A builder of CNC lathes needs a flanged cutting spindle with its motor built in, to turn the chuck for bar and chuck work in steel. It must go into the headstock as one tested unit, so that a worn one can be exchanged quickly. It lies horizontally in coolant spray and swarf. This is a premium product: accuracy and life come before price. The builder needs 500 a year.

The headstock is fixed. From its front face, its bore is 200 H7 for 370 mm, then 197 H7 to the rear face at 405 mm. Twelve M10 threads surround it on a 220 mm circle, the first 15° from the top. Coolant ports open into the bore at 50 and 345 mm. Just behind the headstock, the machine's rear cover needs six M6 threads on 228 mm.

The nose takes stock ISO 702-1 A2-5 chucks and Morse 6 centres. At the rear, the chuck cylinder locates on a 105 h5 rim and needs six M8 threads on 86 mm. Dry air at 1.5 bar comes through a G1/8 fitting.

| Target | Value |
|---|---|
| Continuous output | 95 Nm to 1,000 rpm, then 10 kW to 4,500 rpm |
| Short peak torque | 145 Nm |
| Cutting force at the nose | 3.5 kN, radial or axial |
| Nose deflection under that force | 0.012 mm at most |
| Nose run-out | 0.005 mm at most |
| Bar or draw tube | 50 mm diameter |
| Envelope, without free cables | 275 mm diameter, 700 mm long |
| Mass | 115 kg at most |
| Time between bearing changes | 12,000 h at least |
| Inverter | 380 V, 32 A continuous, 50 A short |
| Coolant supply | 15 l/min at 3 bar |
| Air use | 50 l/min at most |

---

**What the cut and the headstock demand**

1. **Loads.** I design for 105 Nm up to 1,000 rpm, which is 105 × 104.7 = 11 kW, and for 5,000 rpm, 161 Nm peak and 4 kN at the nose. That leaves about a tenth on each demand. Stiffness will govern: the smallest shaft section between rotor and nose, 83 over a 56 bore, sees under 2 MPa in torsion at peak.

2. **The unit enters from the front.** The flange is 245 across and takes the twelve M10 screws. Behind the rear land, nothing fitted before installation exceeds 196, so it passes the 197 bore. The rear cover's ring therefore comes last: two clamped halves, 248 across, in a groove behind the headstock.

**Where the motor goes**

3. **Between the bearings.** A motor behind the rear bearings would be easier to reach. With this bearing span, the spindle is 520 long to the end of those bearings, and the potted stator adds 264. That makes 784, past the 700 limit. A shorter span could fit, but the rotor would then hang behind a short bearing base, with 0.6 of air around it. Between the bearings the whole unit is 628 long.

4. **Permanent magnets.** An induction rotor is cheaper, but at 3% slip it puts about 330 W into the shaft, where no coolant reaches. I choose eight poles and a 200 long core. Peak shear at the rotor's surface is 161.4 / (2π × 0.0564² × 0.2) = 40 kPa. The price is voltage: unpowered at 5,000 rpm, the motor gives an estimated 1.9 kV peak. The leads are rated 3 kV, and the inverter needs fuses and a clamp, which the builder has yet to confirm.

5. **Holding the magnets.** They are 2.5 thick and press outward at about 0.28 MPa at top speed. A wound glass band 0.9 thick takes this at roughly 19 MPa, including its own weight, of the several hundred it bears along its fibres. It leaves a 0.6 air gap.

6. **A rotor that comes off.** Front bearing changes need the rotor removed. Its S355 sleeve is shrunk on two lands, 84 and 83, with 0.025 to 0.055 interference. I estimate that this still carries 550 Nm hot and at speed. Oil pressed between the lands floats the sleeve and drives it rearward. A single plain bore would float too, but would get no push.

**Keeping the nose still**

7. **Four 7018 bearings in front.** They stand as two pairs, back to back, 30 apart, with the first bearing's middle 43 behind the nose face. I estimate 400 N/µm radially and at least 600 axially. One pair would give roughly half the axial stiffness: 3,500 / 300 = 0.0117 mm, nearly the whole allowance. Ground spacers set the preload, 2 kN cold.

8. **Thrust stays at the front.** The cover clamps the outer rings against a housing shoulder. A forward pull of 4 kN puts at most 4,000 / (4 × 20.1) = 50 MPa into its four M6 screws, besides their tightening. Two 7014 bearings at the rear slide in their bore. If the shaft runs 80 K warmer than the housing, it grows 393 × 11.5×10⁻⁶ × 80 = 0.36; the rings have 1.5 each way.

9. **One hollow shaft.** It is 42CrMo4 with a 56 bore, and its nose, Morse taper and front journal are hardened. Its diameters fall toward the rear, so cover, bearings and rotor slide on from there. A drive button and eleven M10 threads take the chuck, and flush screws close the threads not in use.

**Getting the heat out**

10. **The headstock closes the coolant channel.** A separate jacket sleeve would take diameter from the motor. Instead, a helical rib stands on the housing and leaves a channel 26 wide and 9 deep. At 12 l/min the water moves at 0.0002 / 0.000234 = 0.85 m/s. A plain annulus of that depth would give 0.04 m/s. An estimated 2.6 kW warms the water by 2,600 / (0.2 × 4,190) = 3.1 K. Epoxy carries the coil ends' heat into the housing.

11. **Seals that pass the ports.** One O-ring seals the front land and two the rear. The rear rings measure 199 when free, so they clear the 200 bore and its ports, and are squeezed only in the 197 bore. The rear land has 0.15 play, because the shrunk stator swells it.

**Keeping spray out at 5,000 rpm**

12. **No rubbing seals.** A lip on the 104 shoulder would run at 24.5 m/s at 4,500 rpm, adding heat and wear beside the bearings. A stepped labyrinth with 0.2 radial gaps is blown outward by air instead, metered by a 1.5 jet to an estimated 40 l/min. A gutter drains at the bottom. The rear has a flinger, 0.3 gaps and its own drains.

13. **Speed and angle.** A wheel with 256 teeth and one index pin runs 0.2 from a bought head, under the rear guard. The leads leave through glands in that guard, which slides back along them for service.

**How each family is made at 500 a year**

- Housing, C45: turned from tube, helix chased, stress relieved and ground.
- Shaft: gun drilled, turned, tapped, hardened, ground and balanced. Threads and ground shoulders need relief grooves.
- Cover, rear housing, cap, guard, hub, rotor sleeve, drive button, spacers and rings: turned, with their fits ground where needed. They need no moulds or dies.
- Encoder wheel: turned, ground, then hobbed from its finished bore.
- Stator: stamped and interlocked sheets, wound coils, poured epoxy. All sheets are alike, so one die serves.
- Pole spacers: sawn from curved glass-fibre strip.
- Collar halves and encoder plate: laser cut, then drilled in a jig.
- Bought: bearings, locknuts, magnets, sensors, seals, glands, jet and screws.

**Order of assembly**

1. Shrink the wound stator into the warm housing and pot the coil ends.
2. Glue spacers and magnets to the sleeve; wind the band.
3. Grind the bearing spacers and the cover's spigot to suit the bearings.
4. Fit the drive button and flush screws to the shaft's nose. Slide on the cover, warmed bearings, spacers and labyrinth ring; lock the nut.
5. Shrink on the rotor at 120 °C, plug its oil ports and balance the group.
6. Guide it in from the front, on a fixture that resists the magnets' pull; screw down the cover.
7. Thread the leads through the rear housing and fit it, then rear bearings, ring, cap, wheel and nut.
8. Fit the encoder head, earth lead, hub and guard; tighten the glands.
9. Add the jacket O-rings; run in, finish grind the nose and test. The collar goes on after installation.

**Check against the brief**

- Continuous output: designed for 105 Nm and 11 kW to 5,000 rpm; to be tested.
- Peak torque: designed for 161.4 Nm; to be tested.
- Cutting force: designed for 4 kN; to be tested.
- Deflection: estimated 3,500 / 400 = 0.009 mm; to be tested.
- Run-out: not shown. The nose is ground to 0.003 from its journals, but a P4 inner ring of this bore may add 0.005, and 0.008 would miss the 0.005 allowed. Before release, the nose must be left with stock, finish ground while running in its own bearings, then tested.
- Bar: met, 56 through shaft and hub for a bar of 50.
- Envelope: met, 248 diameter and 628 long, within 275 and 700.
- Mass: met, 104 kg of the 115 allowed.
- Bearing life: estimated 15,000 h; to be tested.
- Inverter: estimated 27.3 A continuous and 42 A peak; to be tested.
- Coolant: 12 l/min planned; pressure loss to be tested.
- Air: estimated 40 l/min; to be tested.
- Headstock: met, with lands of 199.96 and 196.85 in its two bores, twelve screw holes on 220, and a chamber at each coolant port.
- Other interfaces: met, with six M6 on 228, an A2-5 nose, a Morse 6 taper 127 long, a 105 rim with six M8 on 86, and a G1/8 port.
- Quick exchange: the unit comes out forward once the coolant is drained and chuck, cylinder, collar, air, leads and twelve screws are off, and two M8 threads jack it free; the time is to be tested.
- Price: not costed.

Besides run-out, four weak spots stay open. The winding loses an estimated 2.1 kW and depends on coolant, so its sensors must trip the drive. Preload rises to an estimated 3.6 kN when warm; bearing life has to be tested at that load, and the spacers ground for less if it falls short. The front labyrinth protects fully only while air flows, so the builder must be asked for a pressure switch that stops spindle and spray. The cover and spacers are ground to their own bearing set and cannot be swapped between spindles, so each set must be marked.

design.py (build123d, millimetres) builds the pieces and their assembly, and ends with product, the parts list, where each made piece names the folder of its shop programs. Its other words: bodies: what moves as one, the first standing still; joins: how the copies of a body hold; joints: a tree, each at 0 in the pose drawn; order: each copy with the way it comes from, and how far; show: about six seconds of the product at work; stands: false if it is held, hung or bolted down; mounted: what a wall, door or bench holds; part_of: the larger machine; in_place: wound, tied or threaded where it sits; yearly: how many are made in a year; spec: the ratings, loads, sizes and flows of such a product; harnesses: wires and cables with their ends, holds and runs, cut to length; tolerances: datums, sizes and fits that matter, by piece. Part 1 of 2:

FILE: design.py
"""Flanged lathe spindle with a built-in synchronous motor: 11 kW, 105 Nm, 5000 rpm, bore 56.

Each piece lies about its own z, which points to the rear; its x points up. Stations (_Z) count from the flange's front.
Turned outlines run from front to rear as (diameter, z) or (diameter, z, chamfer); grooves are (root diameter, z, width).
"""
import math
from collections import namedtuple

from build123d import *


Pattern = namedtuple("Pattern", "d count start")
Turned = namedtuple("Turned", "outside inside grooves inner_grooves", defaults=((), ()))

# Screws, fits and seals
PITCH = {4: 0.7, 5: 0.8, 6: 1, 8: 1.25, 10: 1.5, 12: 1.5, 20: 1.5}
CORE = {4: 3.3, 5: 4.2, 6: 5, 8: 6.8, 10: 8.5, 12: 10.5, 20: 18.5}
CLEAR = {4: 4.5, 5: 5.5, 6: 6.6, 10: 11}
COUNTERBORE = {6: 11, 10: 18}
HEAD = {4: (7, 3), 5: (8.5, 4), 6: (10, 5)}  # ISO 4762: diameter, key
M5_DEPTH, M6_DEPTH, RELIEF_W, THREAD_RELIEF_W, COVE_R = 11, 15, 2, 4, 1.5
HUB_PLAY, CLOSE, SLIP, LOOSE = 0.008, 0.02, 0.04, 0.1  # play, on the diameter
FRONT_GAP, REAR_GAP, LABYRINTH = 0.4, 0.6, 1  # running gaps in cover, guard and inner labyrinths, on the diameter
JOURNAL_FIT, ROTOR_SHRINK, STATOR_SHRINK = 0.003, 0.04, 0.1  # interference, on the diameter
LEAD_IN_L, LEAD_IN_D, JACK_THREAD_L = 2, 0.6, 12
CORD, GROOVE_W, GROOVE_DEPTH = 2, 2.65, 1.5  # inner O-rings

# Nose: short taper and face of size A2-5 (ISO 702-1), Morse 6 in the bore
NOSE_D, NOSE_H, NOSE_ANGLE, FACE_D, FACE_Z = 82.563, 13, 7.125, 133, -5
CHUCK_HOLES, CHUCK_TAP_DEPTH, BLANK_L, BLANK_SINK = Pattern(104.8, 12, 0), 15, 12, 0.3  # M10 under flush blanking screws
TRIM_HOLES, TRIM_TAP_DEPTH = Pattern(CHUCK_HOLES.d, 12, 15), 12  # M6, for balancing screws
BUTTON_D, BUTTON_H, BUTTON_ANGLE = 15.9, 5, 180  # the drive button takes the place of one M10
BUTTON_SEAT, BUTTON_SINK, BUTTON_SCREW_L, BUTTON_TAP_DEPTH = 6, 6.5, 12, 10  # M6
OFFSET_R, OFFSET_D, OFFSET_DEPTH, OFFSET_ANGLES = 60.5, 4, 8, (148, 158, 168)  # drillings that offset the button's weight
TIP_Z = FACE_Z - NOSE_H
TIP_D = NOSE_D - 2 * NOSE_H * math.tan(math.radians(NOSE_ANGLE))
BORE_D, MOUTH_D, MORSE_D, MORSE_TAPER = 56, 65, 63.348, 19.18
MORSE_L = (MORSE_D - BORE_D) * MORSE_TAPER  # the taper runs out in the bore
DISC_Z, STEP_D, STEP_Z, SHOULDER_D, STEP_GAP = 10, 118, 19, 104, 0.6  # front labyrinth

# Bearings: four 7018 in two pairs, back to back and fixed, with 2 kN of preload when cold; two 7014, floating
# The spacers are ground to set the preload, then the cover's spigot to nip the outer rings by 0.02; drawn just touching
FRONT_D, FRONT_OD, FRONT_W, FRONT_Z, SPACER_L = 90, 140, 24, 26, 30
REAR_D, REAR_OD, REAR_W, REAR_Z, FLOAT = 70, 110, 20, 462, 1.5
ABUTMENT_D, REAR_ABUTMENT_D, REAR_SHOULDER_D, RING_L, RING_GAP = 126, 98, 80, 10, 1.5
FRONT_NUT_D, FRONT_NUT_L, REAR_NUT_D, REAR_NUT_L, NUT_PITCH = 120, 18, 92, 14, 2
SPACER_Z = FRONT_Z + 2 * FRONT_W
FRONT_RING_Z = SPACER_Z + SPACER_L + 2 * FRONT_W
FRONT_NUT_Z = FRONT_RING_Z + RING_L
REAR_RING_Z = REAR_Z + 2 * REAR_W

# Motor: 8 poles, 36 slots; thin magnets and narrow slot mouths let the inverter weaken the field to 5000 rpm
CORE_Z, CORE_L, CORE_D, CORE_BORE, CAVITY_D = 215, 200, 166, 114, 162
SLOTS, TOOTH_W, SLOT_TOP_R, SLOT_FLOOR_R, SLOT_MOUTH, WEDGE_T, LINER_T = 36, 5, 59, 74.5, 2, 1, 0.3
COIL_D, COIL_BORE, COIL_END, COIL_GAP, RESIN_T, RATED_AMPS = 158, 118, 28, 3, 4, 27.3
POLES, MAGNET_ARC, MAGNET_ROWS, MAGNET_D, BAND_D = 8, 30, 4, 111, 112.8
POLE_SPACER_ARC, POLE_PLAY = 360 / POLES - MAGNET_ARC, 0.2  # degrees
SENSOR_D, SENSOR_L, SENSOR_BEADS, BEAD_ANGLE = 4, 20, 4, 360 / POLES / 3  # a Pt1000, and a PTC in each phase
# The sleeve is shrunk on two lands of different size; oil pressed in between them floats it and drives it off
SEAT_D, REAR_SEAT_D, SEAT_L, SEAT_CONE, SEAT_SHOULDER_D, SLEEVE_D, SLEEVE_END = 84, 83, 45, 3, 87, 106, 10
OIL_ROOM_D, OIL_GROOVE_D, OIL_GROOVE_W, PLUG_L = 85, 97, 4, 6
OIL_PORTS, PULLER_HOLES, SLEEVE_TAP_DEPTH = Pattern(95, 2, 0), Pattern(95, 2, 90), 10  # M6
SLEEVE_Z, SLEEVE_L, MAGNET_L = CORE_Z - SLEEVE_END, CORE_L + 2 * SLEEVE_END, CORE_L / MAGNET_ROWS
COIL_END_Z = CORE_Z + CORE_L + COIL_END
RESIN_END_Z = COIL_END_Z + RESIN_T

# Housing: the headstock's bore closes the coolant channel; it steps from 200 H7 to 197 H7, so the rear seals pass its ports
FLANGE_D, FLANGE_T, BODY_D, TAIL_D, ROOT_D, HOUSING_L = 245, 28, 200, 197, 182, 460
MOUNT_HOLES, MOUNT_SINK, MOUNT_EDGE = Pattern(220, 12, 15), 10, 0.5  # for M10 cap screws, ISO 4762
JACK_HOLES = Pattern(MOUNT_HOLES.d, 2, 90)  # M8, to jack and lift
TAIL_PLAY = 0.15  # the rear land swells round the shrunk, warm stator, and stays free in its bore
LAND_D, REAR_LAND_D, FRONT_LAND_Z, REAR_LAND_Z, LAND_CONE = BODY_D - SLIP, TAIL_D - TAIL_PLAY, 54, 401, 5
RIB_Z, RIB_W, RIB_D, RIB_LEAD, RIB_TURNS = 95, 4, 199.6, 30, 8.5  # left-handed
RIB_END_Z = RIB_Z + RIB_TURNS * RIB_LEAD + RIB_W
JACKET_CORD, JACKET_GROOVE_DEPTH, JACKET_GROOVE_W = 4, 3, 5.5
JACKET_SEALS = [(d - 2 * JACKET_GROOVE_DEPTH, z) for d, z in ((BODY_D, 47), (TAIL_D, 407), (TAIL_D, 419))]
AIR_Z, PORT_D, PORT_PITCH, PORT_CORE, PORT_DEPTH = 14, 9.73, 0.907, 8.8, 9  # G1/8 (ISO 228), purge air
PORT_SEAT_D, PORT_SEAT_R = 16, FLANGE_D / 2 - 0.4  # flat for the fitting's seal
JET_D, JET_L, JET_HEAD_D, JET_HEAD_H = 1.5, 5, 7, 2.5  # M5; meters the air to 40 l/min at 1.5 bar
JET_SINK, JET_TAP_DEPTH = 14, 22
DRAIN_Z, DRAIN_D, DUCT_D, SPIGOT_D, SPIGOT_L = 5, 5, 4, 167, 8

# Front cover
COVER_D, COVER_Z, RECESS_Z = 184, -2, 18
COVER_SCREWS, COVER_SINK, COVER_SCREW_L = Pattern(166, 4, 45), 6.5, 25  # M6
SHIELD_HOLES, SHIELD_TAP_DEPTH = Pattern(COVER_SCREWS.d, 4, 30), 8  # M4, for the machine's splash shield
COVER_DUCTS, GUTTER_D, GUTTER_W, AIR_RING_D, AIR_RING_W = 4, 142, 6, 125, 5
COVER_BORINGS = [(AIR_Z, AIR_RING_D, DUCT_D), (DRAIN_Z, GUTTER_D, DRAIN_D)]  # station, inner end, size
COVER_SEAL_Z = (RECESS_Z + FRONT_Z) / 2

# Rear housing, guard and clamp collar
REAR_BODY_D, GUARD_Z, GUARD_L = 196, 514, 49
REAR_SCREWS, GUARD_SCREWS = Pattern(180, 8, 22.5), Pattern(180, 4, 45)  # M6
REAR_JACKS, GUARD_JACKS = Pattern(REAR_SCREWS.d, 2, 100), Pattern(GUARD_SCREWS.d, 2, 80)  # M6
REAR_SCREW_L, REAR_SINK, GUARD_SINK, GUARD_WALL = 55, 11, 6.5, 16
MOTOR_DRAIN_R, MOTOR_DRAIN_Z, REAR_GUTTER_D = 77, 468, 120
CAP_D, CAP_Z, CAP_T, CAP_SCREWS, CAP_SCREW_L = 156, 508, 8, Pattern(130, 4, 45), 16  # M5
COLLAR_D, COLLAR_Z, COLLAR_T, COLLAR_GAP = 248, 437, 15, 1
COLLAR_BORE, COLLAR_PLAY = 193, 0.3  # the collar sits in a groove
COLLAR_HOLES = Pattern(228, 3, -52)  # M6, in each half
CLAMP_Y, CLAMP_SEAT, CLAMP_NOTCH_Y, CLAMP_SCREW_L = 114.5, 22, 109, 35
LIP_Z, BACK_Z, END_Z = REAR_Z - FLOAT, GUARD_Z + SPIGOT_L, GUARD_Z + GUARD_L
REAR_SEAL_Z = HOUSING_L - SPIGOT_L / 2, GUARD_Z + SPIGOT_L / 2
CAP_NOSE_Z = REAR_RING_Z + FLOAT - CAP_Z
GUARD_FLOOR, REAR_GUTTER_Z = GUARD_L - GUARD_WALL, GUARD_L - GUARD_WALL / 2  # from the guard's rim
GUARD_DRAINS = [(GUARD_FLOOR - DRAIN_D, SPIGOT_D), (REAR_GUTTER_Z, REAR_GUTTER_D)]  # station, and the diameter that it drains

# Encoder
WHEEL_MODULE, WHEEL_TEETH, WHEEL_L, WHEEL_W, WHEEL_HUB_D, WHEEL_RIM_D = 0.4, 256, 18, 4, 82, 100
TRACK_W, INDEX_D, INDEX_L = 5, 1, 6  # a pin in the plain track beside the teeth is the reference mark
TRACK_Z = WHEEL_L - WHEEL_W - TRACK_W
HEAD_GAP, HEAD_SIZE, HEAD_ANGLE, HEAD_SCREW_Y, HEAD_SCREW_L = 0.2, (24, 36, 12), 270, 12, 16
PLATE_SIZE, PLATE_CORNER, PLATE_PLAY, PLATE_R, PLATE_SCREW_Y, PLATE_SCREW_L = (18, 62, 5), 8, 2, 65, 23, 12
WHEEL_D = WHEEL_MODULE * (WHEEL_TEETH + 2)
WHEEL_Z, PLATE_Z = REAR_RING_Z + RING_L, CAP_Z + CAP_T
REAR_NUT_Z, HEAD_Z = WHEEL_Z + WHEEL_L, PLATE_Z + PLATE_SIZE[2]

# Hub: its rim centres the chuck cylinder's flange; its front collar flings what creeps in into the guard's gutter
HUB_Z, HUB_L, HUB_D, FLINGER_D, HUB_SET_Z, HUB_SET_L = 546, 64, 105, 112, 21, 20
REGISTER_D, REGISTER_L, HUB_THREAD_D, HUB_PITCH, SHAFT_END_Z = 66, 32, 64, 1.5, 596
SET_GROOVE_D, SET_GROOVE_W = 64.5, 7  # the set screws bear here, clear of the register
HUB_HOLES, HUB_TRIM_HOLES, HUB_TAP_DEPTH = Pattern(86, 6, 0), Pattern(86, 6, 30), 12  # M8 for the cylinder, M5 to balance
HUB_STOP, FLINGER_L = SHAFT_END_Z - HUB_Z, GUARD_Z + REAR_GUTTER_Z - HUB_Z

# Flying leads run straight back through glands in the guard, which slides along them when they are slackened
LEAD_R, GLAND_R, POWER_ANGLE, SENSOR_ANGLE, EARTH_ANGLE, EARTH_GLAND_ANGLE = 68, 72, 340, 110, 28, 10
POWER_HOLE_D, SENSOR_HOLE_D, PHASE_D, PHASE_R, SIGNAL_CABLE_D, EARTH_LEAD_D = 16, 8, 5.5, 3.6, 4.4, 3.7
POWER_GLAND, SMALL_GLAND, GLAND_FLATS, GLAND_H, GLAND_THREAD_L = 20, 12, {12: 15, 20: 24}, 22, 8
EARTH_SCREW_L, LUG_T = 8, 1
COIL_TO_SEAL, SEAL_TO_GLAND, EARTH_TO_GLAND, HEAD_TO_GLAND = 67, 60.5, 65, 41  # free lengths
GRIP_Z, TAIL_L = END_Z + GLAND_H / 2, 31  # the leads go on for 2 m, to the inverter, and get their terminals there


def polar(r, angle):
    return r * math.cos(math.radians(angle)), r * math.sin(math.radians(angle))


POWER_XY, SENSOR_XY, EARTH_XY = (polar(LEAD_R, angle) for angle in (POWER_ANGLE, SENSOR_ANGLE, EARTH_ANGLE))
LEAD_HOLES = [(POWER_HOLE_D, POWER_XY), (SENSOR_HOLE_D, SENSOR_XY)]
PHASE_XY = [polar(PHASE_R, 120 * k) for k in range(3)]
GLANDS = {"Power": (POWER_GLAND, polar(GLAND_R, POWER_ANGLE)), "Earth": (SMALL_GLAND, polar(GLAND_R, EARTH_GLAND_ANGLE)),
          "Encoder": (SMALL_GLAND, polar(GLAND_R, HEAD_ANGLE)), "Sensor": (SMALL_GLAND, polar(GLAND_R, SENSOR_ANGLE))}
BEADS = [polar(LEAD_R, SENSOR_ANGLE + k * BEAD_ANGLE) for k in range(SENSOR_BEADS)]
CHUCK_XY = [polar(CHUCK_HOLES.d / 2, a) for a in range(0, 360, 360 // CHUCK_HOLES.count) if a != BUTTON_ANGLE]
BUTTON_XY, OFFSET_XY = polar(CHUCK_HOLES.d / 2, BUTTON_ANGLE), [polar(OFFSET_R, a) for a in OFFSET_ANGLES]
PLATE_HOLES = [(side * PLATE_SCREW_Y, -PLATE_R) for side in (-1, 1)]


# Features that many pieces share
STANDING, HANGING = (Align.CENTER, Align.CENTER, Align.MIN), (Align.CENTER, Align.CENTER, Align.MAX)


def corners(piece):
    """A turned piece's outside and inside as (diameter, z), with the chamfers cut."""
    outline = piece.outside + piece.inside[::-1]
    loop = [Vector(d / 2, z) for d, z, *_ in outline]
    sides = [], []
    for k, (_, _, *size) in enumerate(outline):
        ways = [(loop[n % len(loop)] - loop[k]).normalized() for n in (k - 1, k + 1)]
        ends = [loop[k] + way * size[0] for way in ways] if size else [loop[k]]
        sides[k >= len(piece.outside)].extend((round(2 * p.X, 3), round(p.Y, 3)) for p in ends)
    return sides[0], sides[1][::-1]


def section(piece):
    """Half the section of a turned piece, with its grooves."""
    outside, inside = corners(piece)
    with BuildSketch(Plane.XZ) as sketch:
        Polygon(*[(d / 2, z) for d, z in inside[:1] + outside + inside[:0:-1]], align=None)
        for grooves, way in ((piece.grooves, Align.MIN), (piece.inner_grooves, Align.MAX)):
            for d, z, width in grooves:
                with Locations((d / 2, z)):
                    Rectangle(10, width, align=(way, Align.MIN), mode=Mode.SUBTRACT)
    return sketch.sketch.faces()


def turned(piece):
    with BuildPart() as part:
        revolve(section(piece), Axis.Z)
    return part.part


def cylinder(d, length, edge=0.5):
    return [(d, 0, edge), (d, length, edge)]


def seal_groove(d, z):
    return d - 2 * GROOVE_DEPTH, z - GROOVE_W / 2, GROOVE_W


def around(pattern):
    return PolarLocations(pattern.d / 2, pattern.count, pattern.start)


def radial(d, z, angle):
    """A place on the diameter d, facing outward."""
    return Plane((*polar(d / 2, angle), z), z_dir=(*polar(1, angle), 0))


def drilled(d, depth):
    """Blind hole that ends in the drill's point."""
    add(turned(Turned([(0, -depth - 0.3 * d), (d, -depth), (d, 1)], [(0, 0), (0, 1)])), mode=Mode.SUBTRACT)


def tapped(size, depth):
    """Blind thread; the core hole goes three pitches further."""
    Hole(size / 2, depth)
    Hole(CORE[size] / 2, depth + 3 * PITCH[size])


def counterbored(size, sink):
    Hole(COUNTERBORE[size] / 2, sink)
    Hole(CLEAR[size] / 2)


def jacking(sink, length):
    """Like a screw hole, but tapped M6 at its far end: one of the piece's own screws pushes it off."""
    Hole(COUNTERBORE[6] / 2, sink)
    Hole(CLEAR[6] / 2, length - JACK_THREAD_L)
    Hole(6 / 2)


def sector(inner_d, outer_d, length, arc):
    with BuildPart() as part:
        with BuildSketch(Plane.XZ), Locations((inner_d / 2, 0)):
            Rectangle((outer_d - inner_d) / 2, length, align=Align.MIN)
        revolve(axis=Axis.Z, revolution_arc=arc)
    return part.part


# Made pieces
HOUSING = Turned(
    outside=[(FLANGE_D, 0, 1), (FLANGE_D, FLANGE_T, 1),
             (LAND_D, FLANGE_T), (LAND_D, FRONT_LAND_Z),
             (ROOT_D, FRONT_LAND_Z + LAND_CONE), (ROOT_D, REAR_LAND_Z - LAND_CONE),
             (REAR_LAND_D, REAR_LAND_Z), (REAR_LAND_D, HOUSING_L, 1)],
    inside=[(COVER_D, 0, 0.5), (COVER_D, RECESS_Z),
            (FRONT_OD, RECESS_Z, 1), (FRONT_OD, FRONT_RING_Z),
            (ABUTMENT_D, FRONT_RING_Z), (ABUTMENT_D, FRONT_NUT_Z),
            (CAVITY_D, FRONT_NUT_Z), (CAVITY_D, CORE_Z),
            (CORE_D, CORE_Z), (CORE_D, CORE_Z + CORE_L),
            (SPIGOT_D, CORE_Z + CORE_L + 2), (SPIGOT_D, HOUSING_L, 1)],
    grooves=[(BODY_D - 1, FLANGE_T, RELIEF_W), (COLLAR_BORE, COLLAR_Z - COLLAR_PLAY, COLLAR_T + 2 * COLLAR_PLAY),
             *[(d, z - JACKET_GROOVE_W / 2, JACKET_GROOVE_W) for d, z in JACKET_SEALS]],
    inner_grooves=[(FRONT_OD + 1, FRONT_RING_Z - RELIEF_W, RELIEF_W)])


def rib_half_turn():
    with BuildPart() as rib:
        with BuildLine():
            Helix(RIB_LEAD, RIB_LEAD / 2, ROOT_D / 2, lefthand=True)
        with BuildSketch(Plane.XZ), Locations((RIB_D / 2, 0)):
            Rectangle((RIB_D - ROOT_D) / 2 + 1, RIB_W, align=(Align.MAX, Align.MIN))
        sweep(is_frenet=True)
    return rib.part


def make_housing():
    rib, wall = rib_half_turn(), (FLANGE_D - COVER_D) / 2
    with BuildPart() as housing:
        revolve(section(HOUSING), Axis.Z)
        with Locations(*[Pos(0, 0, RIB_Z + k * RIB_LEAD / 2) * Rot(0, 0, 180 * (k + 1)) for k in range(int(2 * RIB_TURNS))]):
            add(rib)
        with around(MOUNT_HOLES):
            counterbored(10, MOUNT_SINK)
            Cone(COUNTERBORE[10] / 2 + MOUNT_EDGE, COUNTERBORE[10] / 2, MOUNT_EDGE, align=STANDING, mode=Mode.SUBTRACT)
        with around(JACK_HOLES):
            Hole(8 / 2)
        with Locations((0, 0, RECESS_Z)), around(COVER_SCREWS):
            tapped(6, M6_DEPTH)
        with Locations((0, 0, HOUSING_L)), around(REAR_SCREWS):
            tapped(6, M6_DEPTH)
        with Locations(radial(2 * PORT_SEAT_R, AIR_Z, 0)):
            Cylinder(PORT_SEAT_D / 2, 1, align=STANDING, mode=Mode.SUBTRACT)
            Hole(PORT_D / 2, PORT_DEPTH)
            Hole(PORT_CORE / 2, JET_SINK)
            Hole(5 / 2, JET_TAP_DEPTH)
            Hole(CORE[5] / 2, wall + 1)
        with Locations(radial(FLANGE_D, DRAIN_Z, 180)):
            Hole(DRAIN_D / 2, wall + 1)
    return housing.part


def morse(depth):
    return MORSE_D - depth / MORSE_TAPER, TIP_Z + depth


def journal(d, start, thread_z):
    """A bearing seat that ends in a lead-in, ahead of its locknut's thread."""
    end = thread_z - THREAD_RELIEF_W
    return [(d + JOURNAL_FIT, start), (d + JOURNAL_FIT, end - LEAD_IN_L), (d - LEAD_IN_D, end), (d, thread_z)]


FRONT_THREAD_Z = FRONT_NUT_Z + 1, FRONT_NUT_Z + FRONT_NUT_L + 3
REAR_THREAD_Z = REAR_NUT_Z - 1, HUB_Z - 0.5
HUB_THREAD_Z = HUB_Z + REGISTER_L + THREAD_RELIEF_W, SHAFT_END_Z
SEAT_END_Z = SLEEVE_Z + SLEEVE_L + 1
SHAFT = Turned(
    outside=[(TIP_D, TIP_Z, 1), (NOSE_D, FACE_Z),
             (FACE_D, FACE_Z, 0.5), (FACE_D, DISC_Z, 0.5),
             (STEP_D, DISC_Z), (STEP_D, STEP_Z, 0.5),
             (SHOULDER_D, STEP_Z), (SHOULDER_D, FRONT_Z, 0.5),
             *journal(FRONT_D, FRONT_Z, FRONT_THREAD_Z[0]), (FRONT_D, FRONT_THREAD_Z[1] - 1.5),
             (SEAT_SHOULDER_D, FRONT_THREAD_Z[1]), (SEAT_SHOULDER_D, SLEEVE_Z),
             (SEAT_D + ROTOR_SHRINK, SLEEVE_Z), (SEAT_D + ROTOR_SHRINK, SLEEVE_Z + SEAT_L),
             (REAR_SEAT_D + ROTOR_SHRINK, SLEEVE_Z + SEAT_L + SEAT_CONE), (REAR_SEAT_D + ROTOR_SHRINK, SEAT_END_Z),
             (REAR_SHOULDER_D, SEAT_END_Z + SEAT_CONE), (REAR_SHOULDER_D, REAR_Z, 0.5),
             *journal(REAR_D, REAR_Z, REAR_THREAD_Z[0]), (REAR_D, REAR_THREAD_Z[1] - 2),
             (REGISTER_D - HUB_PLAY, REAR_THREAD_Z[1]), (REGISTER_D - HUB_PLAY, HUB_Z + REGISTER_L - 1),
             (HUB_THREAD_D, HUB_Z + REGISTER_L), (HUB_THREAD_D, SHAFT_END_Z, 1)],
    inside=[(MOUTH_D, TIP_Z, 0.5), (MOUTH_D, FACE_Z),
            morse(NOSE_H + 1), morse(MORSE_L), (BORE_D, SHAFT_END_Z, 0.5)],
    grooves=[(FRONT_D - 3, FRONT_THREAD_Z[0] - THREAD_RELIEF_W, THREAD_RELIEF_W),
             (SEAT_D - 1, SLEEVE_Z, RELIEF_W),
             (REAR_D - 1, REAR_Z, RELIEF_W), (REAR_D - 3, REAR_THREAD_Z[0] - THREAD_RELIEF_W, THREAD_RELIEF_W),
             (SET_GROOVE_D, HUB_Z + HUB_SET_Z - SET_GROOVE_W / 2, SET_GROOVE_W),
             (HUB_THREAD_D - 2.2, HUB_Z + REGISTER_L, THREAD_RELIEF_W)])
# Round where the shaft is hardened: the groove that flings drops into the cover's gutter, and the front journal's relief
COVES = [(FACE_D - 2 * COVE_R, DRAIN_Z), (FRONT_D - 1, FRONT_Z + COVE_R)]


def make_shaft():
    with BuildPart() as shaft:
        revolve(section(SHAFT), Axis.Z)
        for d, z in COVES:
            with Locations((0, 0, z)):
                Torus(d / 2 + COVE_R, COVE_R, mode=Mode.SUBTRACT)
        with Locations((0, 0, FACE_Z)):
            with Locations(*CHUCK_XY):
                tapped(10, CHUCK_TAP_DEPTH)
            with around(TRIM_HOLES):
                tapped(6, TRIM_TAP_DEPTH)
            with Locations(BUTTON_XY):
                Hole((BUTTON_D + LOOSE) / 2, BUTTON_SEAT)
                tapped(6, BUTTON_SEAT + BUTTON_TAP_DEPTH)
            with Locations(*OFFSET_XY):
                Hole(OFFSET_D / 2, OFFSET_DEPTH)
    return shaft.part


BUTTON = Turned(outside=[(BUTTON_D, -BUTTON_H, 1), (BUTTON_D, BUTTON_SEAT, 0.5)],
                inside=[(COUNTERBORE[6], -BUTTON_H), (COUNTERBORE[6], BUTTON_SINK - BUTTON_H),
                        (CLEAR[6], BUTTON_SINK - BUTTON_H), (CLEAR[6], BUTTON_SEAT)])


def make_drive_button():
    return turned(BUTTON)


COVER = Turned(
    outside=[(COVER_D - LOOSE, COVER_Z, 0.5), (COVER_D - LOOSE, RECESS_Z, 0.5),
             (FRONT_OD - SLIP, RECESS_Z), (FRONT_OD - SLIP, FRONT_Z, 0.5)],
    inside=[(FACE_D + FRONT_GAP, COVER_Z, 0.3), (FACE_D + FRONT_GAP, DISC_Z + STEP_GAP),
            (STEP_D + FRONT_GAP, DISC_Z + STEP_GAP), (STEP_D + FRONT_GAP, STEP_Z + STEP_GAP),
            (SHOULDER_D + FRONT_GAP, STEP_Z + STEP_GAP), (SHOULDER_D + FRONT_GAP, FRONT_Z - RING_GAP),
            (ABUTMENT_D, FRONT_Z - RING_GAP), (ABUTMENT_D, FRONT_Z)],
    grooves=[(COVER_D - 3, AIR_Z - DUCT_D / 2, DUCT_D), seal_groove(FRONT_OD, COVER_SEAL_Z)],
    inner_grooves=[(GUTTER_D, DRAIN_Z - GUTTER_W / 2, GUTTER_W), (AIR_RING_D, AIR_Z - AIR_RING_W / 2, AIR_RING_W)])


def make_front_cover():
    with BuildPart() as cover:
        revolve(section(COVER), Axis.Z)
        with Locations((0, 0, COVER_Z)):
            with around(COVER_SCREWS):
                counterbored(6, COVER_SINK)
            with around(SHIELD_HOLES):
                tapped(4, SHIELD_TAP_DEPTH)
        for z, inner_d, d in COVER_BORINGS:
            with Locations(*[radial(COVER_D, z, k * 360 / COVER_DUCTS) for k in range(COVER_DUCTS)]):
                Hole(d / 2, (COVER_D - inner_d) / 2 + 1)
    return cover.part


def labyrinth_ring(bore, shoulder, rim):
    """It presses on an inner ring and runs close in a bore; two grooves fling off what creeps along."""
    return Turned(outside=[(shoulder, 0), (shoulder, RING_GAP), (rim - LABYRINTH, RING_GAP), (rim - LABYRINTH, RING_L, 0.3)],
                  inside=cylinder(bore + SLIP, RING_L), grooves=[(rim - 5, z, 1.5) for z in (3, 6.5)])


INNER_SPACER = Turned(cylinder(SHOULDER_D, SPACER_L), cylinder(FRONT_D + SLIP, SPACER_L))
OUTER_SPACER = Turned(cylinder(FRONT_OD - LOOSE, SPACER_L), cylinder(ABUTMENT_D, SPACER_L))
FRONT_RING = labyrinth_ring(FRONT_D, SHOULDER_D, ABUTMENT_D)
REAR_RING = labyrinth_ring(REAR_D, REAR_SHOULDER_D, REAR_ABUTMENT_D)
OIL_GROOVE_Z = SLEEVE_L - SEAT_L - LEAD_IN_L
SLEEVE = Turned(
    outside=cylinder(MAGNET_D, SLEEVE_L),
    inside=[(SEAT_D, 0, 0.5), (SEAT_D, SEAT_L),
            (REAR_SEAT_D + LEAD_IN_D, OIL_GROOVE_Z), (REAR_SEAT_D, SLEEVE_L - SEAT_L), (REAR_SEAT_D, SLEEVE_L, 0.5)],
    grooves=[(SLEEVE_D, SLEEVE_END - LOOSE, CORE_L + 2 * LOOSE)],  # the magnets' bed, between two collars
    inner_grooves=[(OIL_ROOM_D, SEAT_L, OIL_GROOVE_Z - SEAT_L), (OIL_GROOVE_D, OIL_GROOVE_Z - OIL_GROOVE_W, OIL_GROOVE_W)])


def make_inner_spacer():
    return turned(INNER_SPACER)


def make_outer_spacer():
    return turned(OUTER_SPACER)


def make_front_ring():
    return turned(FRONT_RING)


def make_rear_ring():
    return turned(REAR_RING)


def make_rotor_sleeve():
    with BuildPart() as sleeve:
        revolve(section(SLEEVE), Axis.Z)
        with Locations((0, 0, SLEEVE_L)):
            with around(OIL_PORTS):
                Hole(6 / 2, SLEEVE_TAP_DEPTH)
                drilled(CORE[6], SLEEVE_L - OIL_GROOVE_Z + 0.5)
            with around(PULLER_HOLES):
                tapped(6, SLEEVE_TAP_DEPTH)
    return sleeve.part


def make_pole_spacer():
    return sector(SLEEVE_D, MAGNET_D, CORE_L, POLE_SPACER_ARC - POLE_PLAY)


def make_rotor_band():
    with BuildPart() as band:
        with BuildSketch():
            Circle(BAND_D / 2)
            Circle(MAGNET_D / 2, mode=Mode.SUBTRACT)
        extrude(amount=SLEEVE_L)
    return band.part


def slot(top_r, liner=0):
    """The room between two teeth with parallel flanks."""
    side = [(r, (2 * math.pi * r / SLOTS - TOOTH_W) / 2 - liner) for r in (top_r, SLOT_FLOOR_R)]
    return [(r, -y) for r, y in side] + side[::-1]


def make_stator_core(d=CORE_D + STATOR_SHRINK):
    with BuildPart() as core:
        with BuildSketch():
            Circle(d / 2)
            Circle(CORE_BORE / 2, mode=Mode.SUBTRACT)
            with PolarLocations(0, SLOTS):
                Polygon(*slot(SLOT_TOP_R), align=None, mode=Mode.SUBTRACT)
            with PolarLocations(CORE_BORE / 2, SLOTS):
                Rectangle(6, SLOT_MOUTH, mode=Mode.SUBTRACT)
        extrude(amount=CORE_L)
    return core.part


def coils():
    overhang = (COIL_END + COIL_GAP) / 2
    with BuildPart() as winding:
        with BuildSketch(Plane.XY.offset(-COIL_END / 2)), PolarLocations(0, SLOTS):
            Polygon(*slot(SLOT_TOP_R + WEDGE_T, LINER_T), align=None)
        extrude(amount=CORE_L + COIL_END)
        with BuildSketch(Plane.XZ), Locations(*[((COIL_D + COIL_BORE) / 4, z) for z in (-overhang, CORE_L + overhang)]):
            RectangleRounded((COIL_D - COIL_BORE) / 2, COIL_END - COIL_GAP, 3)
        revolve(axis=Axis.Z)
        with Locations((*POWER_XY, CORE_L + COIL_END)):
            Cylinder(PHASE_R + PHASE_D / 2 + 0.5, 2 * RESIN_T)  # the sleeved joints of the leads
    return winding.part


def make_stator_winding():
    with BuildPart() as winding:
        add(coils())
        with Locations((0, 0, CORE_L + COIL_END)), Locations(*BEADS):
            Hole(SENSOR_D / 2 + SLIP, SENSOR_L - RESIN_T)
    return winding.part


def potting(outside, *inserts):
    """Resin round a coil end, from the housing's wall to a mandrel in the core's bore."""
    with BuildPart() as resin:
        revolve(section(Turned(outside, [(CORE_BORE, outside[0][1]), (CORE_BORE, outside[-1][1])])), Axis.Z)
        add([coils(), *inserts], mode=Mode.SUBTRACT)
    return resin.part


def make_front_potting():
    return potting([(CAVITY_D, -COIL_END - RESIN_T), (CAVITY_D, 0)])


def make_rear_potting():
    return potting([(CORE_D, CORE_L), (SPIGOT_D, CORE_L + 2), (SPIGOT_D, RESIN_END_Z - CORE_Z)],
                   Pos(0, 0, CORE_L + COIL_END) * make_sensor())


REAR_HOUSING = Turned(
    outside=[(SPIGOT_D - CLOSE, HOUSING_L - SPIGOT_L, 0.5), (SPIGOT_D - CLOSE, HOUSING_L),
             (REAR_BODY_D, HOUSING_L, 0.5), (REAR_BODY_D, GUARD_Z, 0.5),
             (SPIGOT_D - LOOSE, GUARD_Z), (SPIGOT_D - LOOSE, BACK_Z, 0.5)],
    inside=[(REAR_SHOULDER_D + LABYRINTH, HOUSING_L - SPIGOT_L, 0.5), (REAR_SHOULDER_D + LABYRINTH, LIP_Z - 2),
            (REAR_ABUTMENT_D, LIP_Z - 2), (REAR_ABUTMENT_D, LIP_Z),
            (REAR_OD + CLOSE / 2, LIP_Z), (REAR_OD + CLOSE / 2, CAP_Z, 1),  # the outer rings slide here
            (CAP_D + 2, CAP_Z), (CAP_D + 2, BACK_Z, 0.5)],
    grooves=[seal_groove(SPIGOT_D, z) for z in REAR_SEAL_Z],
    inner_grooves=[(REAR_OD + 1, LIP_Z, RELIEF_W)])


def make_rear_housing():
    with BuildPart() as housing:
        revolve(section(REAR_HOUSING), Axis.Z)
        with Locations((0, 0, GUARD_Z)):
            with around(REAR_SCREWS):
                counterbored(6, REAR_SINK)
            with around(GUARD_SCREWS):
                tapped(6, M6_DEPTH)
            with around(REAR_JACKS):
                jacking(REAR_SINK, GUARD_Z - HOUSING_L)
        with Locations(Plane((-MOTOR_DRAIN_R, 0, HOUSING_L - SPIGOT_L), z_dir=(0, 0, -1))):
            drilled(DUCT_D, MOTOR_DRAIN_Z - HOUSING_L + SPIGOT_L + DRAIN_D)
        with Locations(radial(REAR_BODY_D, MOTOR_DRAIN_Z, 180)):
            drilled(DRAIN_D, REAR_BODY_D / 2 - MOTOR_DRAIN_R + DUCT_D)
        with Locations((0, 0, CAP_Z)), around(CAP_SCREWS):
            tapped(5, M5_DEPTH)
        for d, xy in LEAD_HOLES:
            with Locations((*xy, CAP_Z)):
                Hole(d / 2)
    return housing.part


CAP = Turned(outside=[(REAR_OD - SLIP, CAP_NOSE_Z, 0.5), (REAR_OD - SLIP, 0), *cylinder(CAP_D, CAP_T)],
             inside=[(REAR_ABUTMENT_D, CAP_NOSE_Z, 0.5), (REAR_ABUTMENT_D, CAP_T, 0.5)])


def make_bearing_cap():
    with BuildPart() as cap:
        revolve(section(CAP), Axis.Z)
        with around(CAP_SCREWS):
            Hole(CLEAR[5] / 2)
        with Locations(*PLATE_HOLES, EARTH_XY):
            Hole(5 / 2)
        for d, xy in LEAD_HOLES:
            with Locations(xy):
                Hole(d / 2)
    return cap.part


def wheel_blank(rim):
    return Turned(outside=[(WHEEL_HUB_D, 0, 0.5), (WHEEL_HUB_D, TRACK_Z), (WHEEL_RIM_D, TRACK_Z), (WHEEL_RIM_D, TRACK_Z + TRACK_W),
                           (rim, TRACK_Z + TRACK_W), (rim, WHEEL_L)],
                  inside=cylinder(REAR_D + CLOSE, WHEEL_L))


INDEX_SEAT = radial(WHEEL_D, TRACK_Z + TRACK_W / 2, 0)


def make_encoder_wheel():
    pitch_r, flank = WHEEL_MODULE * WHEEL_TEETH / 2, math.tan(math.radians(20))
    side = [(pitch_r + h * WHEEL_MODULE, math.degrees((math.pi / 4 - h * flank) * WHEEL_MODULE / pitch_r)) for h in (-1.25, 1)]
    tooth = [(r, -half) for r, half in side] + side[::-1]
    with BuildPart() as wheel:
        with BuildSketch(Plane.XY.offset(WHEEL_L)):
            Polygon(*[polar(r, k * 360 / WHEEL_TEETH + a) for k in range(WHEEL_TEETH) for r, a in tooth], align=None)
            Circle(WHEEL_HUB_D / 2, mode=Mode.SUBTRACT)
        extrude(amount=-WHEEL_W)
        revolve(section(wheel_blank(WHEEL_RIM_D + 1)), Axis.Z)
        with Locations(INDEX_SEAT):
            Hole((INDEX_D + 0.05) / 2, INDEX_L)
    return wheel.part


def make_encoder_plate():
    with BuildPart() as plate:
        with BuildSketch():
            RectangleRounded(*PLATE_SIZE[:2], PLATE_CORNER)
            with GridLocations(0, 2 * PLATE_SCREW_Y, 1, 2):
                SlotOverall(CLEAR[5] + PLATE_PLAY, CLEAR[5], mode=Mode.SUBTRACT)  # to set the head's gap
        extrude(amount=PLATE_SIZE[2])
        with GridLocations(0, 2 * HEAD_SCREW_Y, 1, 2):
            Hole(4 / 2)
    return plate.part


HUB = Turned(
    outside=[(FLINGER_D, 0, 0.5), (FLINGER_D, FLINGER_L), (HUB_D, FLINGER_L), (HUB_D, HUB_L, 1)],
    inside=[(REGISTER_D, 0, 0.5), (REGISTER_D, REGISTER_L + 1),
            (HUB_THREAD_D, REGISTER_L + 2), (HUB_THREAD_D, HUB_STOP),
            (BORE_D, HUB_STOP), (BORE_D, HUB_L, 1)],
    grooves=[(HUB_D - 2, FLINGER_L, RELIEF_W)],
    inner_grooves=[(HUB_THREAD_D + 0.5, HUB_STOP - THREAD_RELIEF_W, THREAD_RELIEF_W)])


def make_hub():
    with BuildPart() as hub:
        revolve(section(HUB), Axis.Z)
        for pattern, size in ((HUB_HOLES, 8), (HUB_TRIM_HOLES, 5)):
            with Locations((0, 0, HUB_L)), around(pattern):
                tapped(size, HUB_TAP_DEPTH)
        with Locations(radial(0, HUB_SET_Z, 0)):
            Hole(6 / 2)
    return hub.part


GUARD = Turned(
    outside=[(REAR_BODY_D, 0, 0.5), (REAR_BODY_D, GUARD_L, 1)],
    inside=[(SPIGOT_D, 0, 1), (SPIGOT_D, GUARD_FLOOR),
            (FLINGER_D + REAR_GAP, GUARD_FLOOR, 0.5), (FLINGER_D + REAR_GAP, REAR_GUTTER_Z),
            (HUB_D + REAR_GAP, REAR_GUTTER_Z), (HUB_D + REAR_GAP, GUARD_L, 0.5)],
    inner_grooves=[(REAR_GUTTER_D, REAR_GUTTER_Z - GUTTER_W / 2, GUTTER_W)])


def make_guard():
    with BuildPart() as guard:
        revolve(section(GUARD), Axis.Z)
        with Locations((0, 0, GUARD_L)):
            with around(GUARD_SCREWS):
                counterbored(6, GUARD_SINK)
            with around(GUARD_JACKS):
                jacking(GUARD_SINK, GUARD_L)
            for size, xy in GLANDS.values():
                with Locations(xy):
                    Hole(size / 2)
        for z, inner_d in GUARD_DRAINS:
            with Locations(radial(REAR_BODY_D, z, 180)):
                Hole(DRAIN_D / 2, (REAR_BODY_D - inner_d) / 2 + 1)
    return guard.part


def make_collar_half():
    with BuildPart() as collar:
        with BuildSketch():
            Circle(COLLAR_D / 2)
            Circle(COLLAR_BORE / 2, mode=Mode.SUBTRACT)
            split(bisect_by=Plane.YZ.offset(COLLAR_GAP / 2))
            with Locations((CLAMP_SEAT, -CLAMP_NOTCH_Y)):
                Rectangle(COLLAR_D, COLLAR_D, align=(Align.MIN, Align.MAX), mode=Mode.SUBTRACT)
        extrude(amount=COLLAR_T)
        with PolarLocations(COLLAR_HOLES.d / 2, COLLAR_HOLES.count, COLLAR_HOLES.start, 180):
            Hole(6 / 2)
        with Locations(Plane((COLLAR_GAP / 2, -CLAMP_Y, COLLAR_T / 2), z_dir=(-1, 0, 0))):
            Hole(CLEAR[6] / 2, CLAMP_SEAT)
        with Locations(Plane((COLLAR_GAP / 2, CLAMP_Y, COLLAR_T / 2), z_dir=(-1, 0, 0))):
            tapped(6, M6_DEPTH)
    return collar.part


# Bought parts, by their outer sizes
def make_bearing_rings(d, od, width):
    """Inner ring with its raceway, and outer ring with the cage and the row of balls."""
    inner, outer = d + 0.32 * (od - d), od - 0.32 * (od - d)
    cage = [(outer, 0), (outer, 0.3), (inner, 0.3), (inner, width - 0.3), (outer, width - 0.3), (outer, width)]
    for outline, mode in ((Turned([(inner, 0), (inner, width)], cylinder(d, width, 1)), Mode.SUBTRACT),
                          (Turned(cylinder(od, width, 1), cage), Mode.ADD)):
        with BuildPart() as ring:
            revolve(section(outline), Axis.Z)
            with Locations((0, 0, width / 2)):
                Torus((d + od) / 4, 0.14 * (od - d), mode=mode)
        yield ring.part


def make_locknut(thread, d, length):
    with BuildPart() as nut:
        revolve(section(Turned([(d, 0, 2), (d, length, 1)], [(thread, 0), (thread, length)])), Axis.Z)
        with PolarLocations(d / 2, 4):
            Box(7, 8, 2 * length, mode=Mode.SUBTRACT)
    return nut.part


def make_magnet():
    return sector(SLEEVE_D, MAGNET_D, MAGNET_L, MAGNET_ARC)


def make_cap_screw(size, length):
    head, key = HEAD[size]
    with BuildPart() as screw:
        Cylinder(head / 2, size, align=STANDING)
        chamfer(screw.edges().sort_by(Axis.Z)[-1], size / 10)
        Cylinder(size / 2, length, align=HANGING)
        with BuildSketch(Plane.XY.offset(size)):
            RegularPolygon(key / 2, 6, major_radius=False)
        extrude(amount=-0.55 * size, mode=Mode.SUBTRACT)
    return screw.part


def make_set_screw(size, length):
    with BuildPart() as screw:
        Cylinder(size / 2, length, align=HANGING)
        chamfer(screw.edges().sort_by(Axis.Z)[0], size / 10)
        with BuildSketch():
            RegularPolygon(size / 4, 6, major_radius=False)
        extrude(amount=-0.4 * min(size, length), mode=Mode.SUBTRACT)
    return screw.part


def make_jet():
    with BuildPart() as jet:
        Cylinder(JET_HEAD_D / 2, JET_HEAD_H, align=STANDING)
        Cylinder(5 / 2, JET_L, align=HANGING)
        with Locations((0, 0, JET_HEAD_H)):
            Box(JET_HEAD_D, 1, JET_HEAD_H, mode=Mode.SUBTRACT)
        Hole(JET_D / 2)
    return jet.part


def make_index_pin():
    with BuildPart() as pin:
        Cylinder(INDEX_D / 2, INDEX_L, align=STANDING)
        chamfer(pin.edges().filter_by(GeomType.CIRCLE), INDEX_D / 10)
    return pin.part


def make_o_ring(bore, cord):
    with BuildPart() as ring:
        Torus((bore + cord) / 2, cord / 2)
    return ring.part


def make_grommet(hole, lead_d, leads=((0, 0),)):
    """A rubber plug with a rim, squeezed into its hole; each lead has a bore of its own."""
    with BuildPart() as grommet:
        Cylinder((hole + 0.8) / 2, CAP_T, align=HANGING)
        chamfer(grommet.edges().sort_by(Axis.Z)[0], 1)
        Cylinder((hole + 3) / 2, 1.5, align=STANDING)
        with Locations(*leads):
            Hole(lead_d / 2)
    return grommet.part


def make_gland(size, lead_d, leads=((0, 0),)):
    """Body, cap nut and rubber insert in one, as tightened on the leads."""
    with BuildPart() as gland:
        Cylinder(size / 2, GLAND_H, align=STANDING)
        fillet(gland.edges().sort_by(Axis.Z)[-1], 2)
        Cylinder(size / 2, GLAND_THREAD_L, align=HANGING)
        for z, height in ((0, 4), (7, 10)):
            with BuildSketch(Plane.XY.offset(z)):
                RegularPolygon(GLAND_FLATS[size] / 2, 6, major_radius=False)
            extrude(amount=height)
        with Locations(*leads):
            Hole(lead_d / 2)
    return gland.part


def make_encoder_head():
    with BuildPart() as head:
        with Locations((WHEEL_D / 2 + HEAD_GAP + HEAD_SIZE[0] / 2 - PLATE_R, 0)):
            Box(*HEAD_SIZE, align=STANDING)
        with GridLocations(0, 2 * HEAD_SCREW_Y, 1, 2):
            Hole(CLEAR[4] / 2)
    return head.part


def make_sensor():
    """Four beads in the coil end, on one sleeve; the cable leaves at the first."""
    with BuildPart() as sensor:
        with Locations(*BEADS):
            Cylinder(SENSOR_D / 2, SENSOR_L - RESIN_T, align=HANGING)
            Cylinder(SENSOR_D / 2, RESIN_T / 2, align=STANDING)
        with Locations(SENSOR_XY):
            Cylinder(SIGNAL_CABLE_D / 2, RESIN_T, align=STANDING)
        add(sector(2 * LEAD_R - 3, 2 * LEAD_R + 3, RESIN_T / 2, (SENSOR_BEADS - 1) * BEAD_ANGLE), rotation=(0, 0, SENSOR_ANGLE))
    return sensor.part


SPINDLE = Plane((0, 0, COLLAR_D / 2), x_dir=(0, 0, 1), z_dir=(0, 1, 0)).location
FRONT_STATIONS = [z + k * FRONT_W for z in (FRONT_Z, SPACER_Z + SPACER_L) for k in (0, 1)]
REAR_STATIONS = [REAR_Z, REAR_Z + REAR_W]
POLE_ANGLES = [k * 360 / POLES for k in range(POLES)]
HEAD_TOP_Z = HEAD_Z + HEAD_SIZE[2]


def at(z, xy=(0, 0), turn=0):
    """A place on the spindle."""
    return SPINDLE * Pos(*xy, z) * Rot(0, 0, turn)


def places(z, pattern):
    return [at(z) * place for place in around(pattern).local_locations]


if __name__ == "__main__":
    front_inner, front_outer = make_bearing_rings(FRONT_D, FRONT_OD, FRONT_W)
    rear_inner, rear_outer = make_bearing_rings(REAR_D, REAR_OD, REAR_W)
    magnet, pole_spacer, collar_half = make_magnet(), make_pole_spacer(), make_collar_half()
    set_screw, oil_plug, blank = make_set_screw(6, HUB_SET_L), make_set_screw(6, PLUG_L), make_set_screw(10, BLANK_L)
    cover_screw, long_screw, clamp_screw = (make_cap_screw(6, n) for n in (COVER_SCREW_L, REAR_SCREW_L, CLAMP_SCREW_L))
    cap_screw, plate_screw, earth_screw = (make_cap_screw(5, n) for n in (CAP_SCREW_L, PLATE_SCREW_L, EARTH_SCREW_L))
    head_screw, button_screw = make_cap_screw(4, HEAD_SCREW_L), make_cap_screw(6, BUTTON_SCREW_L)
    rear_seal, signal_gland = make_o_ring(SPIGOT_D - 2 * GROOVE_DEPTH, CORD), make_gland(SMALL_GLAND, SIGNAL_CABLE_D)
    poles = [at(CORE_Z + row * MAGNET_L, turn=a) for row in range(MAGNET_ROWS) for a in POLE_ANGLES]
    encoder = at(0, turn=HEAD_ANGLE) * Pos(PLATE_R, 0)
    set_seats = [at(HUB_Z) * radial(SET_GROOVE_D + 2 * HUB_SET_L, HUB_SET_Z, a).location for a in (0, 180)]
    clamp_seat = Pos(CLAMP_SEAT, -CLAMP_Y, COLLAR_T / 2) * Rot(0, 90, 0)
    assembly = Compound(children=[
        at(0) * make_housing(),  # Housing-1
        at(0) * radial(2 * (PORT_SEAT_R - JET_SINK), AIR_Z, 0).location * make_jet(),  # Air jet-1
        at(0) * make_shaft(),  # Shaft-1
        at(FACE_Z, BUTTON_XY) * make_drive_button(),  # Drive button-1
        at(FACE_Z - BUTTON_H + BUTTON_SINK, BUTTON_XY) * Rot(180, 0, 0) * button_screw,  # Button screw, thread lock-1
        *[at(FACE_Z + BLANK_SINK, xy) * Rot(180, 0, 0) * blank for xy in CHUCK_XY],  # Blanking screw, thread lock
        at(0) * make_front_cover(),  # Front cover-1
        *[place * Rot(180, 0, 0) * cover_screw for place in places(COVER_Z + COVER_SINK, COVER_SCREWS)],  # Cover screw
        at(COVER_SEAL_Z) * make_o_ring(FRONT_OD - 2 * GROOVE_DEPTH, CORD),  # Cover O-ring-1
        *[at(z) * front_inner for z in FRONT_STATIONS],  # Front bearing inner ring
        *[at(z) * front_outer for z in FRONT_STATIONS],  # Front bearing outer ring
        at(SPACER_Z) * make_inner_spacer(),  # Inner spacer-1
        at(SPACER_Z) * make_outer_spacer(),  # Outer spacer-1
        at(FRONT_RING_Z) * make_front_ring(),  # Front labyrinth ring-1
        at(FRONT_NUT_Z) * make_locknut(FRONT_D, FRONT_NUT_D, FRONT_NUT_L),  # Front locknut-1
        at(SLEEVE_Z) * make_rotor_sleeve(),  # Rotor sleeve-1
        *[place * oil_plug for place in places(SLEEVE_Z + SLEEVE_L, OIL_PORTS)],  # Oil plug, thread lock
        *[at(CORE_Z, turn=a + MAGNET_ARC + POLE_PLAY / 2) * pole_spacer for a in POLE_ANGLES],  # Pole spacer
        *[place * magnet for place in poles],  # Magnet
        at(SLEEVE_Z) * make_rotor_band(),  # Rotor band-1
        at(CORE_Z) * make_stator_core(),  # Stator core-1
        at(CORE_Z) * make_stator_winding(),  # Stator winding-1
        at(COIL_END_Z) * make_sensor(),  # Temperature sensor-1
        at(CORE_Z) * make_front_potting(),  # Front potting-1
        at(CORE_Z) * make_rear_potting(),  # Rear potting-1
        at(0) * make_rear_housing(),  # Rear housing-1
        *[at(z) * rear_seal for z in REAR_SEAL_Z],  # Rear O-ring
        *[place * long_screw for place in places(GUARD_Z - REAR_SINK, REAR_SCREWS)],  # Rear screw
        *[at(z) * rear_inner for z in REAR_STATIONS],  # Rear bearing inner ring
        *[at(z) * rear_outer for z in REAR_STATIONS],  # Rear bearing outer ring
        at(REAR_RING_Z) * make_rear_ring(),  # Rear labyrinth ring-1
        at(CAP_Z) * make_bearing_cap(),  # Rear bearing cap-1
        *[place * cap_screw for place in places(PLATE_Z, CAP_SCREWS)],  # Cap screw
        at(PLATE_Z, POWER_XY) * make_grommet(POWER_HOLE_D, PHASE_D, PHASE_XY),  # Power grommet-1
        at(PLATE_Z, SENSOR_XY) * make_grommet(SENSOR_HOLE_D, SIGNAL_CABLE_D),  # Sensor grommet-1
        at(WHEEL_Z) * make_encoder_wheel(),  # Encoder wheel-1
        at(WHEEL_Z) * INDEX_SEAT.location * Pos(0, 0, -INDEX_L) * make_index_pin(),  # Index pin-1
        at(REAR_NUT_Z) * make_locknut(REAR_D, REAR_NUT_D, REAR_NUT_L),  # Rear locknut-1
        encoder * Pos(0, 0, PLATE_Z) * make_encoder_plate(),  # Encoder plate-1
        *[at(HEAD_Z, xy) * plate_screw for xy in PLATE_HOLES],  # Plate screw, thread lock
        encoder * Pos(0, 0, HEAD_Z) * make_encoder_head(),  # Encoder head-1
        *[encoder * Pos(0, side * HEAD_SCREW_Y, HEAD_TOP_Z) * head_screw for side in (-1, 1)],  # Head screw, thread lock

        at(PLATE_Z + LUG_T, EARTH_XY) * earth_screw,  # Earth screw, thread lock-1
        at(HUB_Z) * make_hub(),  # Cylinder hub-1
        *[place * set_screw for place in set_seats],  # Hub set screw, thread lock
        at(GUARD_Z) * make_guard(),  # Rear guard-1
        *[place * long_screw for place in places(END_Z - GUARD_SINK, GUARD_SCREWS)],  # Guard screw
        at(END_Z, GLANDS["Power"][1]) * make_gland(POWER_GLAND, PHASE_D, PHASE_XY),  # Power gland-1
        at(END_Z, GLANDS["Earth"][1]) * make_gland(SMALL_GLAND, EARTH_LEAD_D),  # Earth gland-1
        *[at(END_Z, GLANDS[name][1]) * signal_gland for name in ("Encoder", "Sensor")],  # Signal gland
        *[at(z) * make_o_ring(d, JACKET_CORD) for d, z in JACKET_SEALS[:1]],  # Jacket O-ring
        *[at(z) * make_o_ring(d, JACKET_CORD) for d, z in JACKET_SEALS[1:]],  # Rear jacket O-ring
        *[at(COLLAR_Z, turn=a) * collar_half for a in (0, 180)],  # Collar half
        *[at(COLLAR_Z, turn=a) * clamp_seat * clamp_screw for a in (0, 180)],  # Collar screw
    ])

FRONT, REAR, UP, DOWN = [0, -1, 0], [0, 1, 0], [0, 0, 1], [0, 0, -1]


def made(folder, material, finish, **more):
    return {"folder": folder, "material": material, "finish": finish, **more}


def bought(name, material, finish, **more):
    return {"bought": name, "material": material, "finish": finish, **more}


def thread(male, d, pitch, start, end):
    return {"male": male, "d": d, "pitch": pitch, "from": [0, 0, start], "to": [0, 0, end]}


def fit(d, z, size, **more):
    return {"at": [d / 2, 0, z], "size": size, "ra": 0.4, **more}


def turned_fit(d, z, size):
    return fit(d, z, size, ra=1.6)


def level(d, z, place):
    return {"at": [0, d / 2, z], "place": place}


def toleranced(face, register, *features):
    """face and register are the datums, as (diameter, z)."""
    return {"general": "ISO 2768-mK", "datums": [[d / 2, 0, z] for d, z in (face, register)], "features": list(features)}


def copies(name, count):
    return [f"{name}-{k + 1}" for k in range(count)]


def point(z, xy=(0, 0)):
    return [round(v, 2) for v in at(z, xy).position]


def put(names, way=REAR, travel=60):
    return {"put": [names] if isinstance(names, str) else names, "from": way, "travel": travel}


def over_shaft(names, z):
    return put(names, REAR, SHAFT_END_Z - z + 10)


def laid_on(name, angle):
    across, up = polar(1, angle)[::-1]
    return put(name, [round(across, 4), 0, round(up, 4)], 10)


def bearings(end, stations, first=1):
    return [over_shaft([f"{end} bearing {ring} ring-{k}" for ring in ("inner", "outer")], z) for k, z in enumerate(stations, first)]


def gland(size, takes):
    return bought(f"cable gland M{size}x{PITCH[size]}, IP68, {takes}", "brass", "nickel",
                  threads=[thread(True, size, PITCH[size], 0, -GLAND_THREAD_L)])


def start(on, z, xy):
    return {"on": on, "by": "lead", "at": point(z, xy), "out": REAR}


def flying_leads(name, first, free, by, xy, seal=None, bores=((0, 0),), **conductors):
    """From the first end, through the grommet and place in seal if any, to the gland by at xy, and out; each lead in its own bore."""
    ends, holds, runs = {"in": first}, {}, []
    for k, (dx, dy) in enumerate(bores, 1):
        outer, way = (xy[0] + dx, xy[1] + dy), []
        if seal:
            grommet, (x, y) = seal
            holds[f"seal {k}"] = {"by": grommet, "at": point(PLATE_Z - 2, (x + dx, y + dy)), "along": REAR}
            way = [COIL_TO_SEAL, f"seal {k}"]
        holds[f"gland {k}"] = {"by": by, "at": point(GRIP_Z, outer), "along": REAR, "after": "Rear guard-1"}
        ends[f"out {k}"] = {"by": "open", "at": point(GRIP_Z + TAIL_L, outer), "out": FRONT}
        runs.append(["in", *way, free, f"gland {k}", TAIL_L, f"out {k}"])
    return {"name": name, "after": "Earth screw, thread lock-1", "ends": ends, "holds": holds, "runs": runs, **conductors}


def screened(kind, cores, amps):
    return [{"kind": kind, "d": SIGNAL_CABLE_D, "from": "in", "to": "out 1",
             "cores": [[net, str(k), str(k), colour, amps] for k, (net, colour) in enumerate(cores.items(), 1)]}]


S355, BLACK = "structural steel S355", "blackened steel"
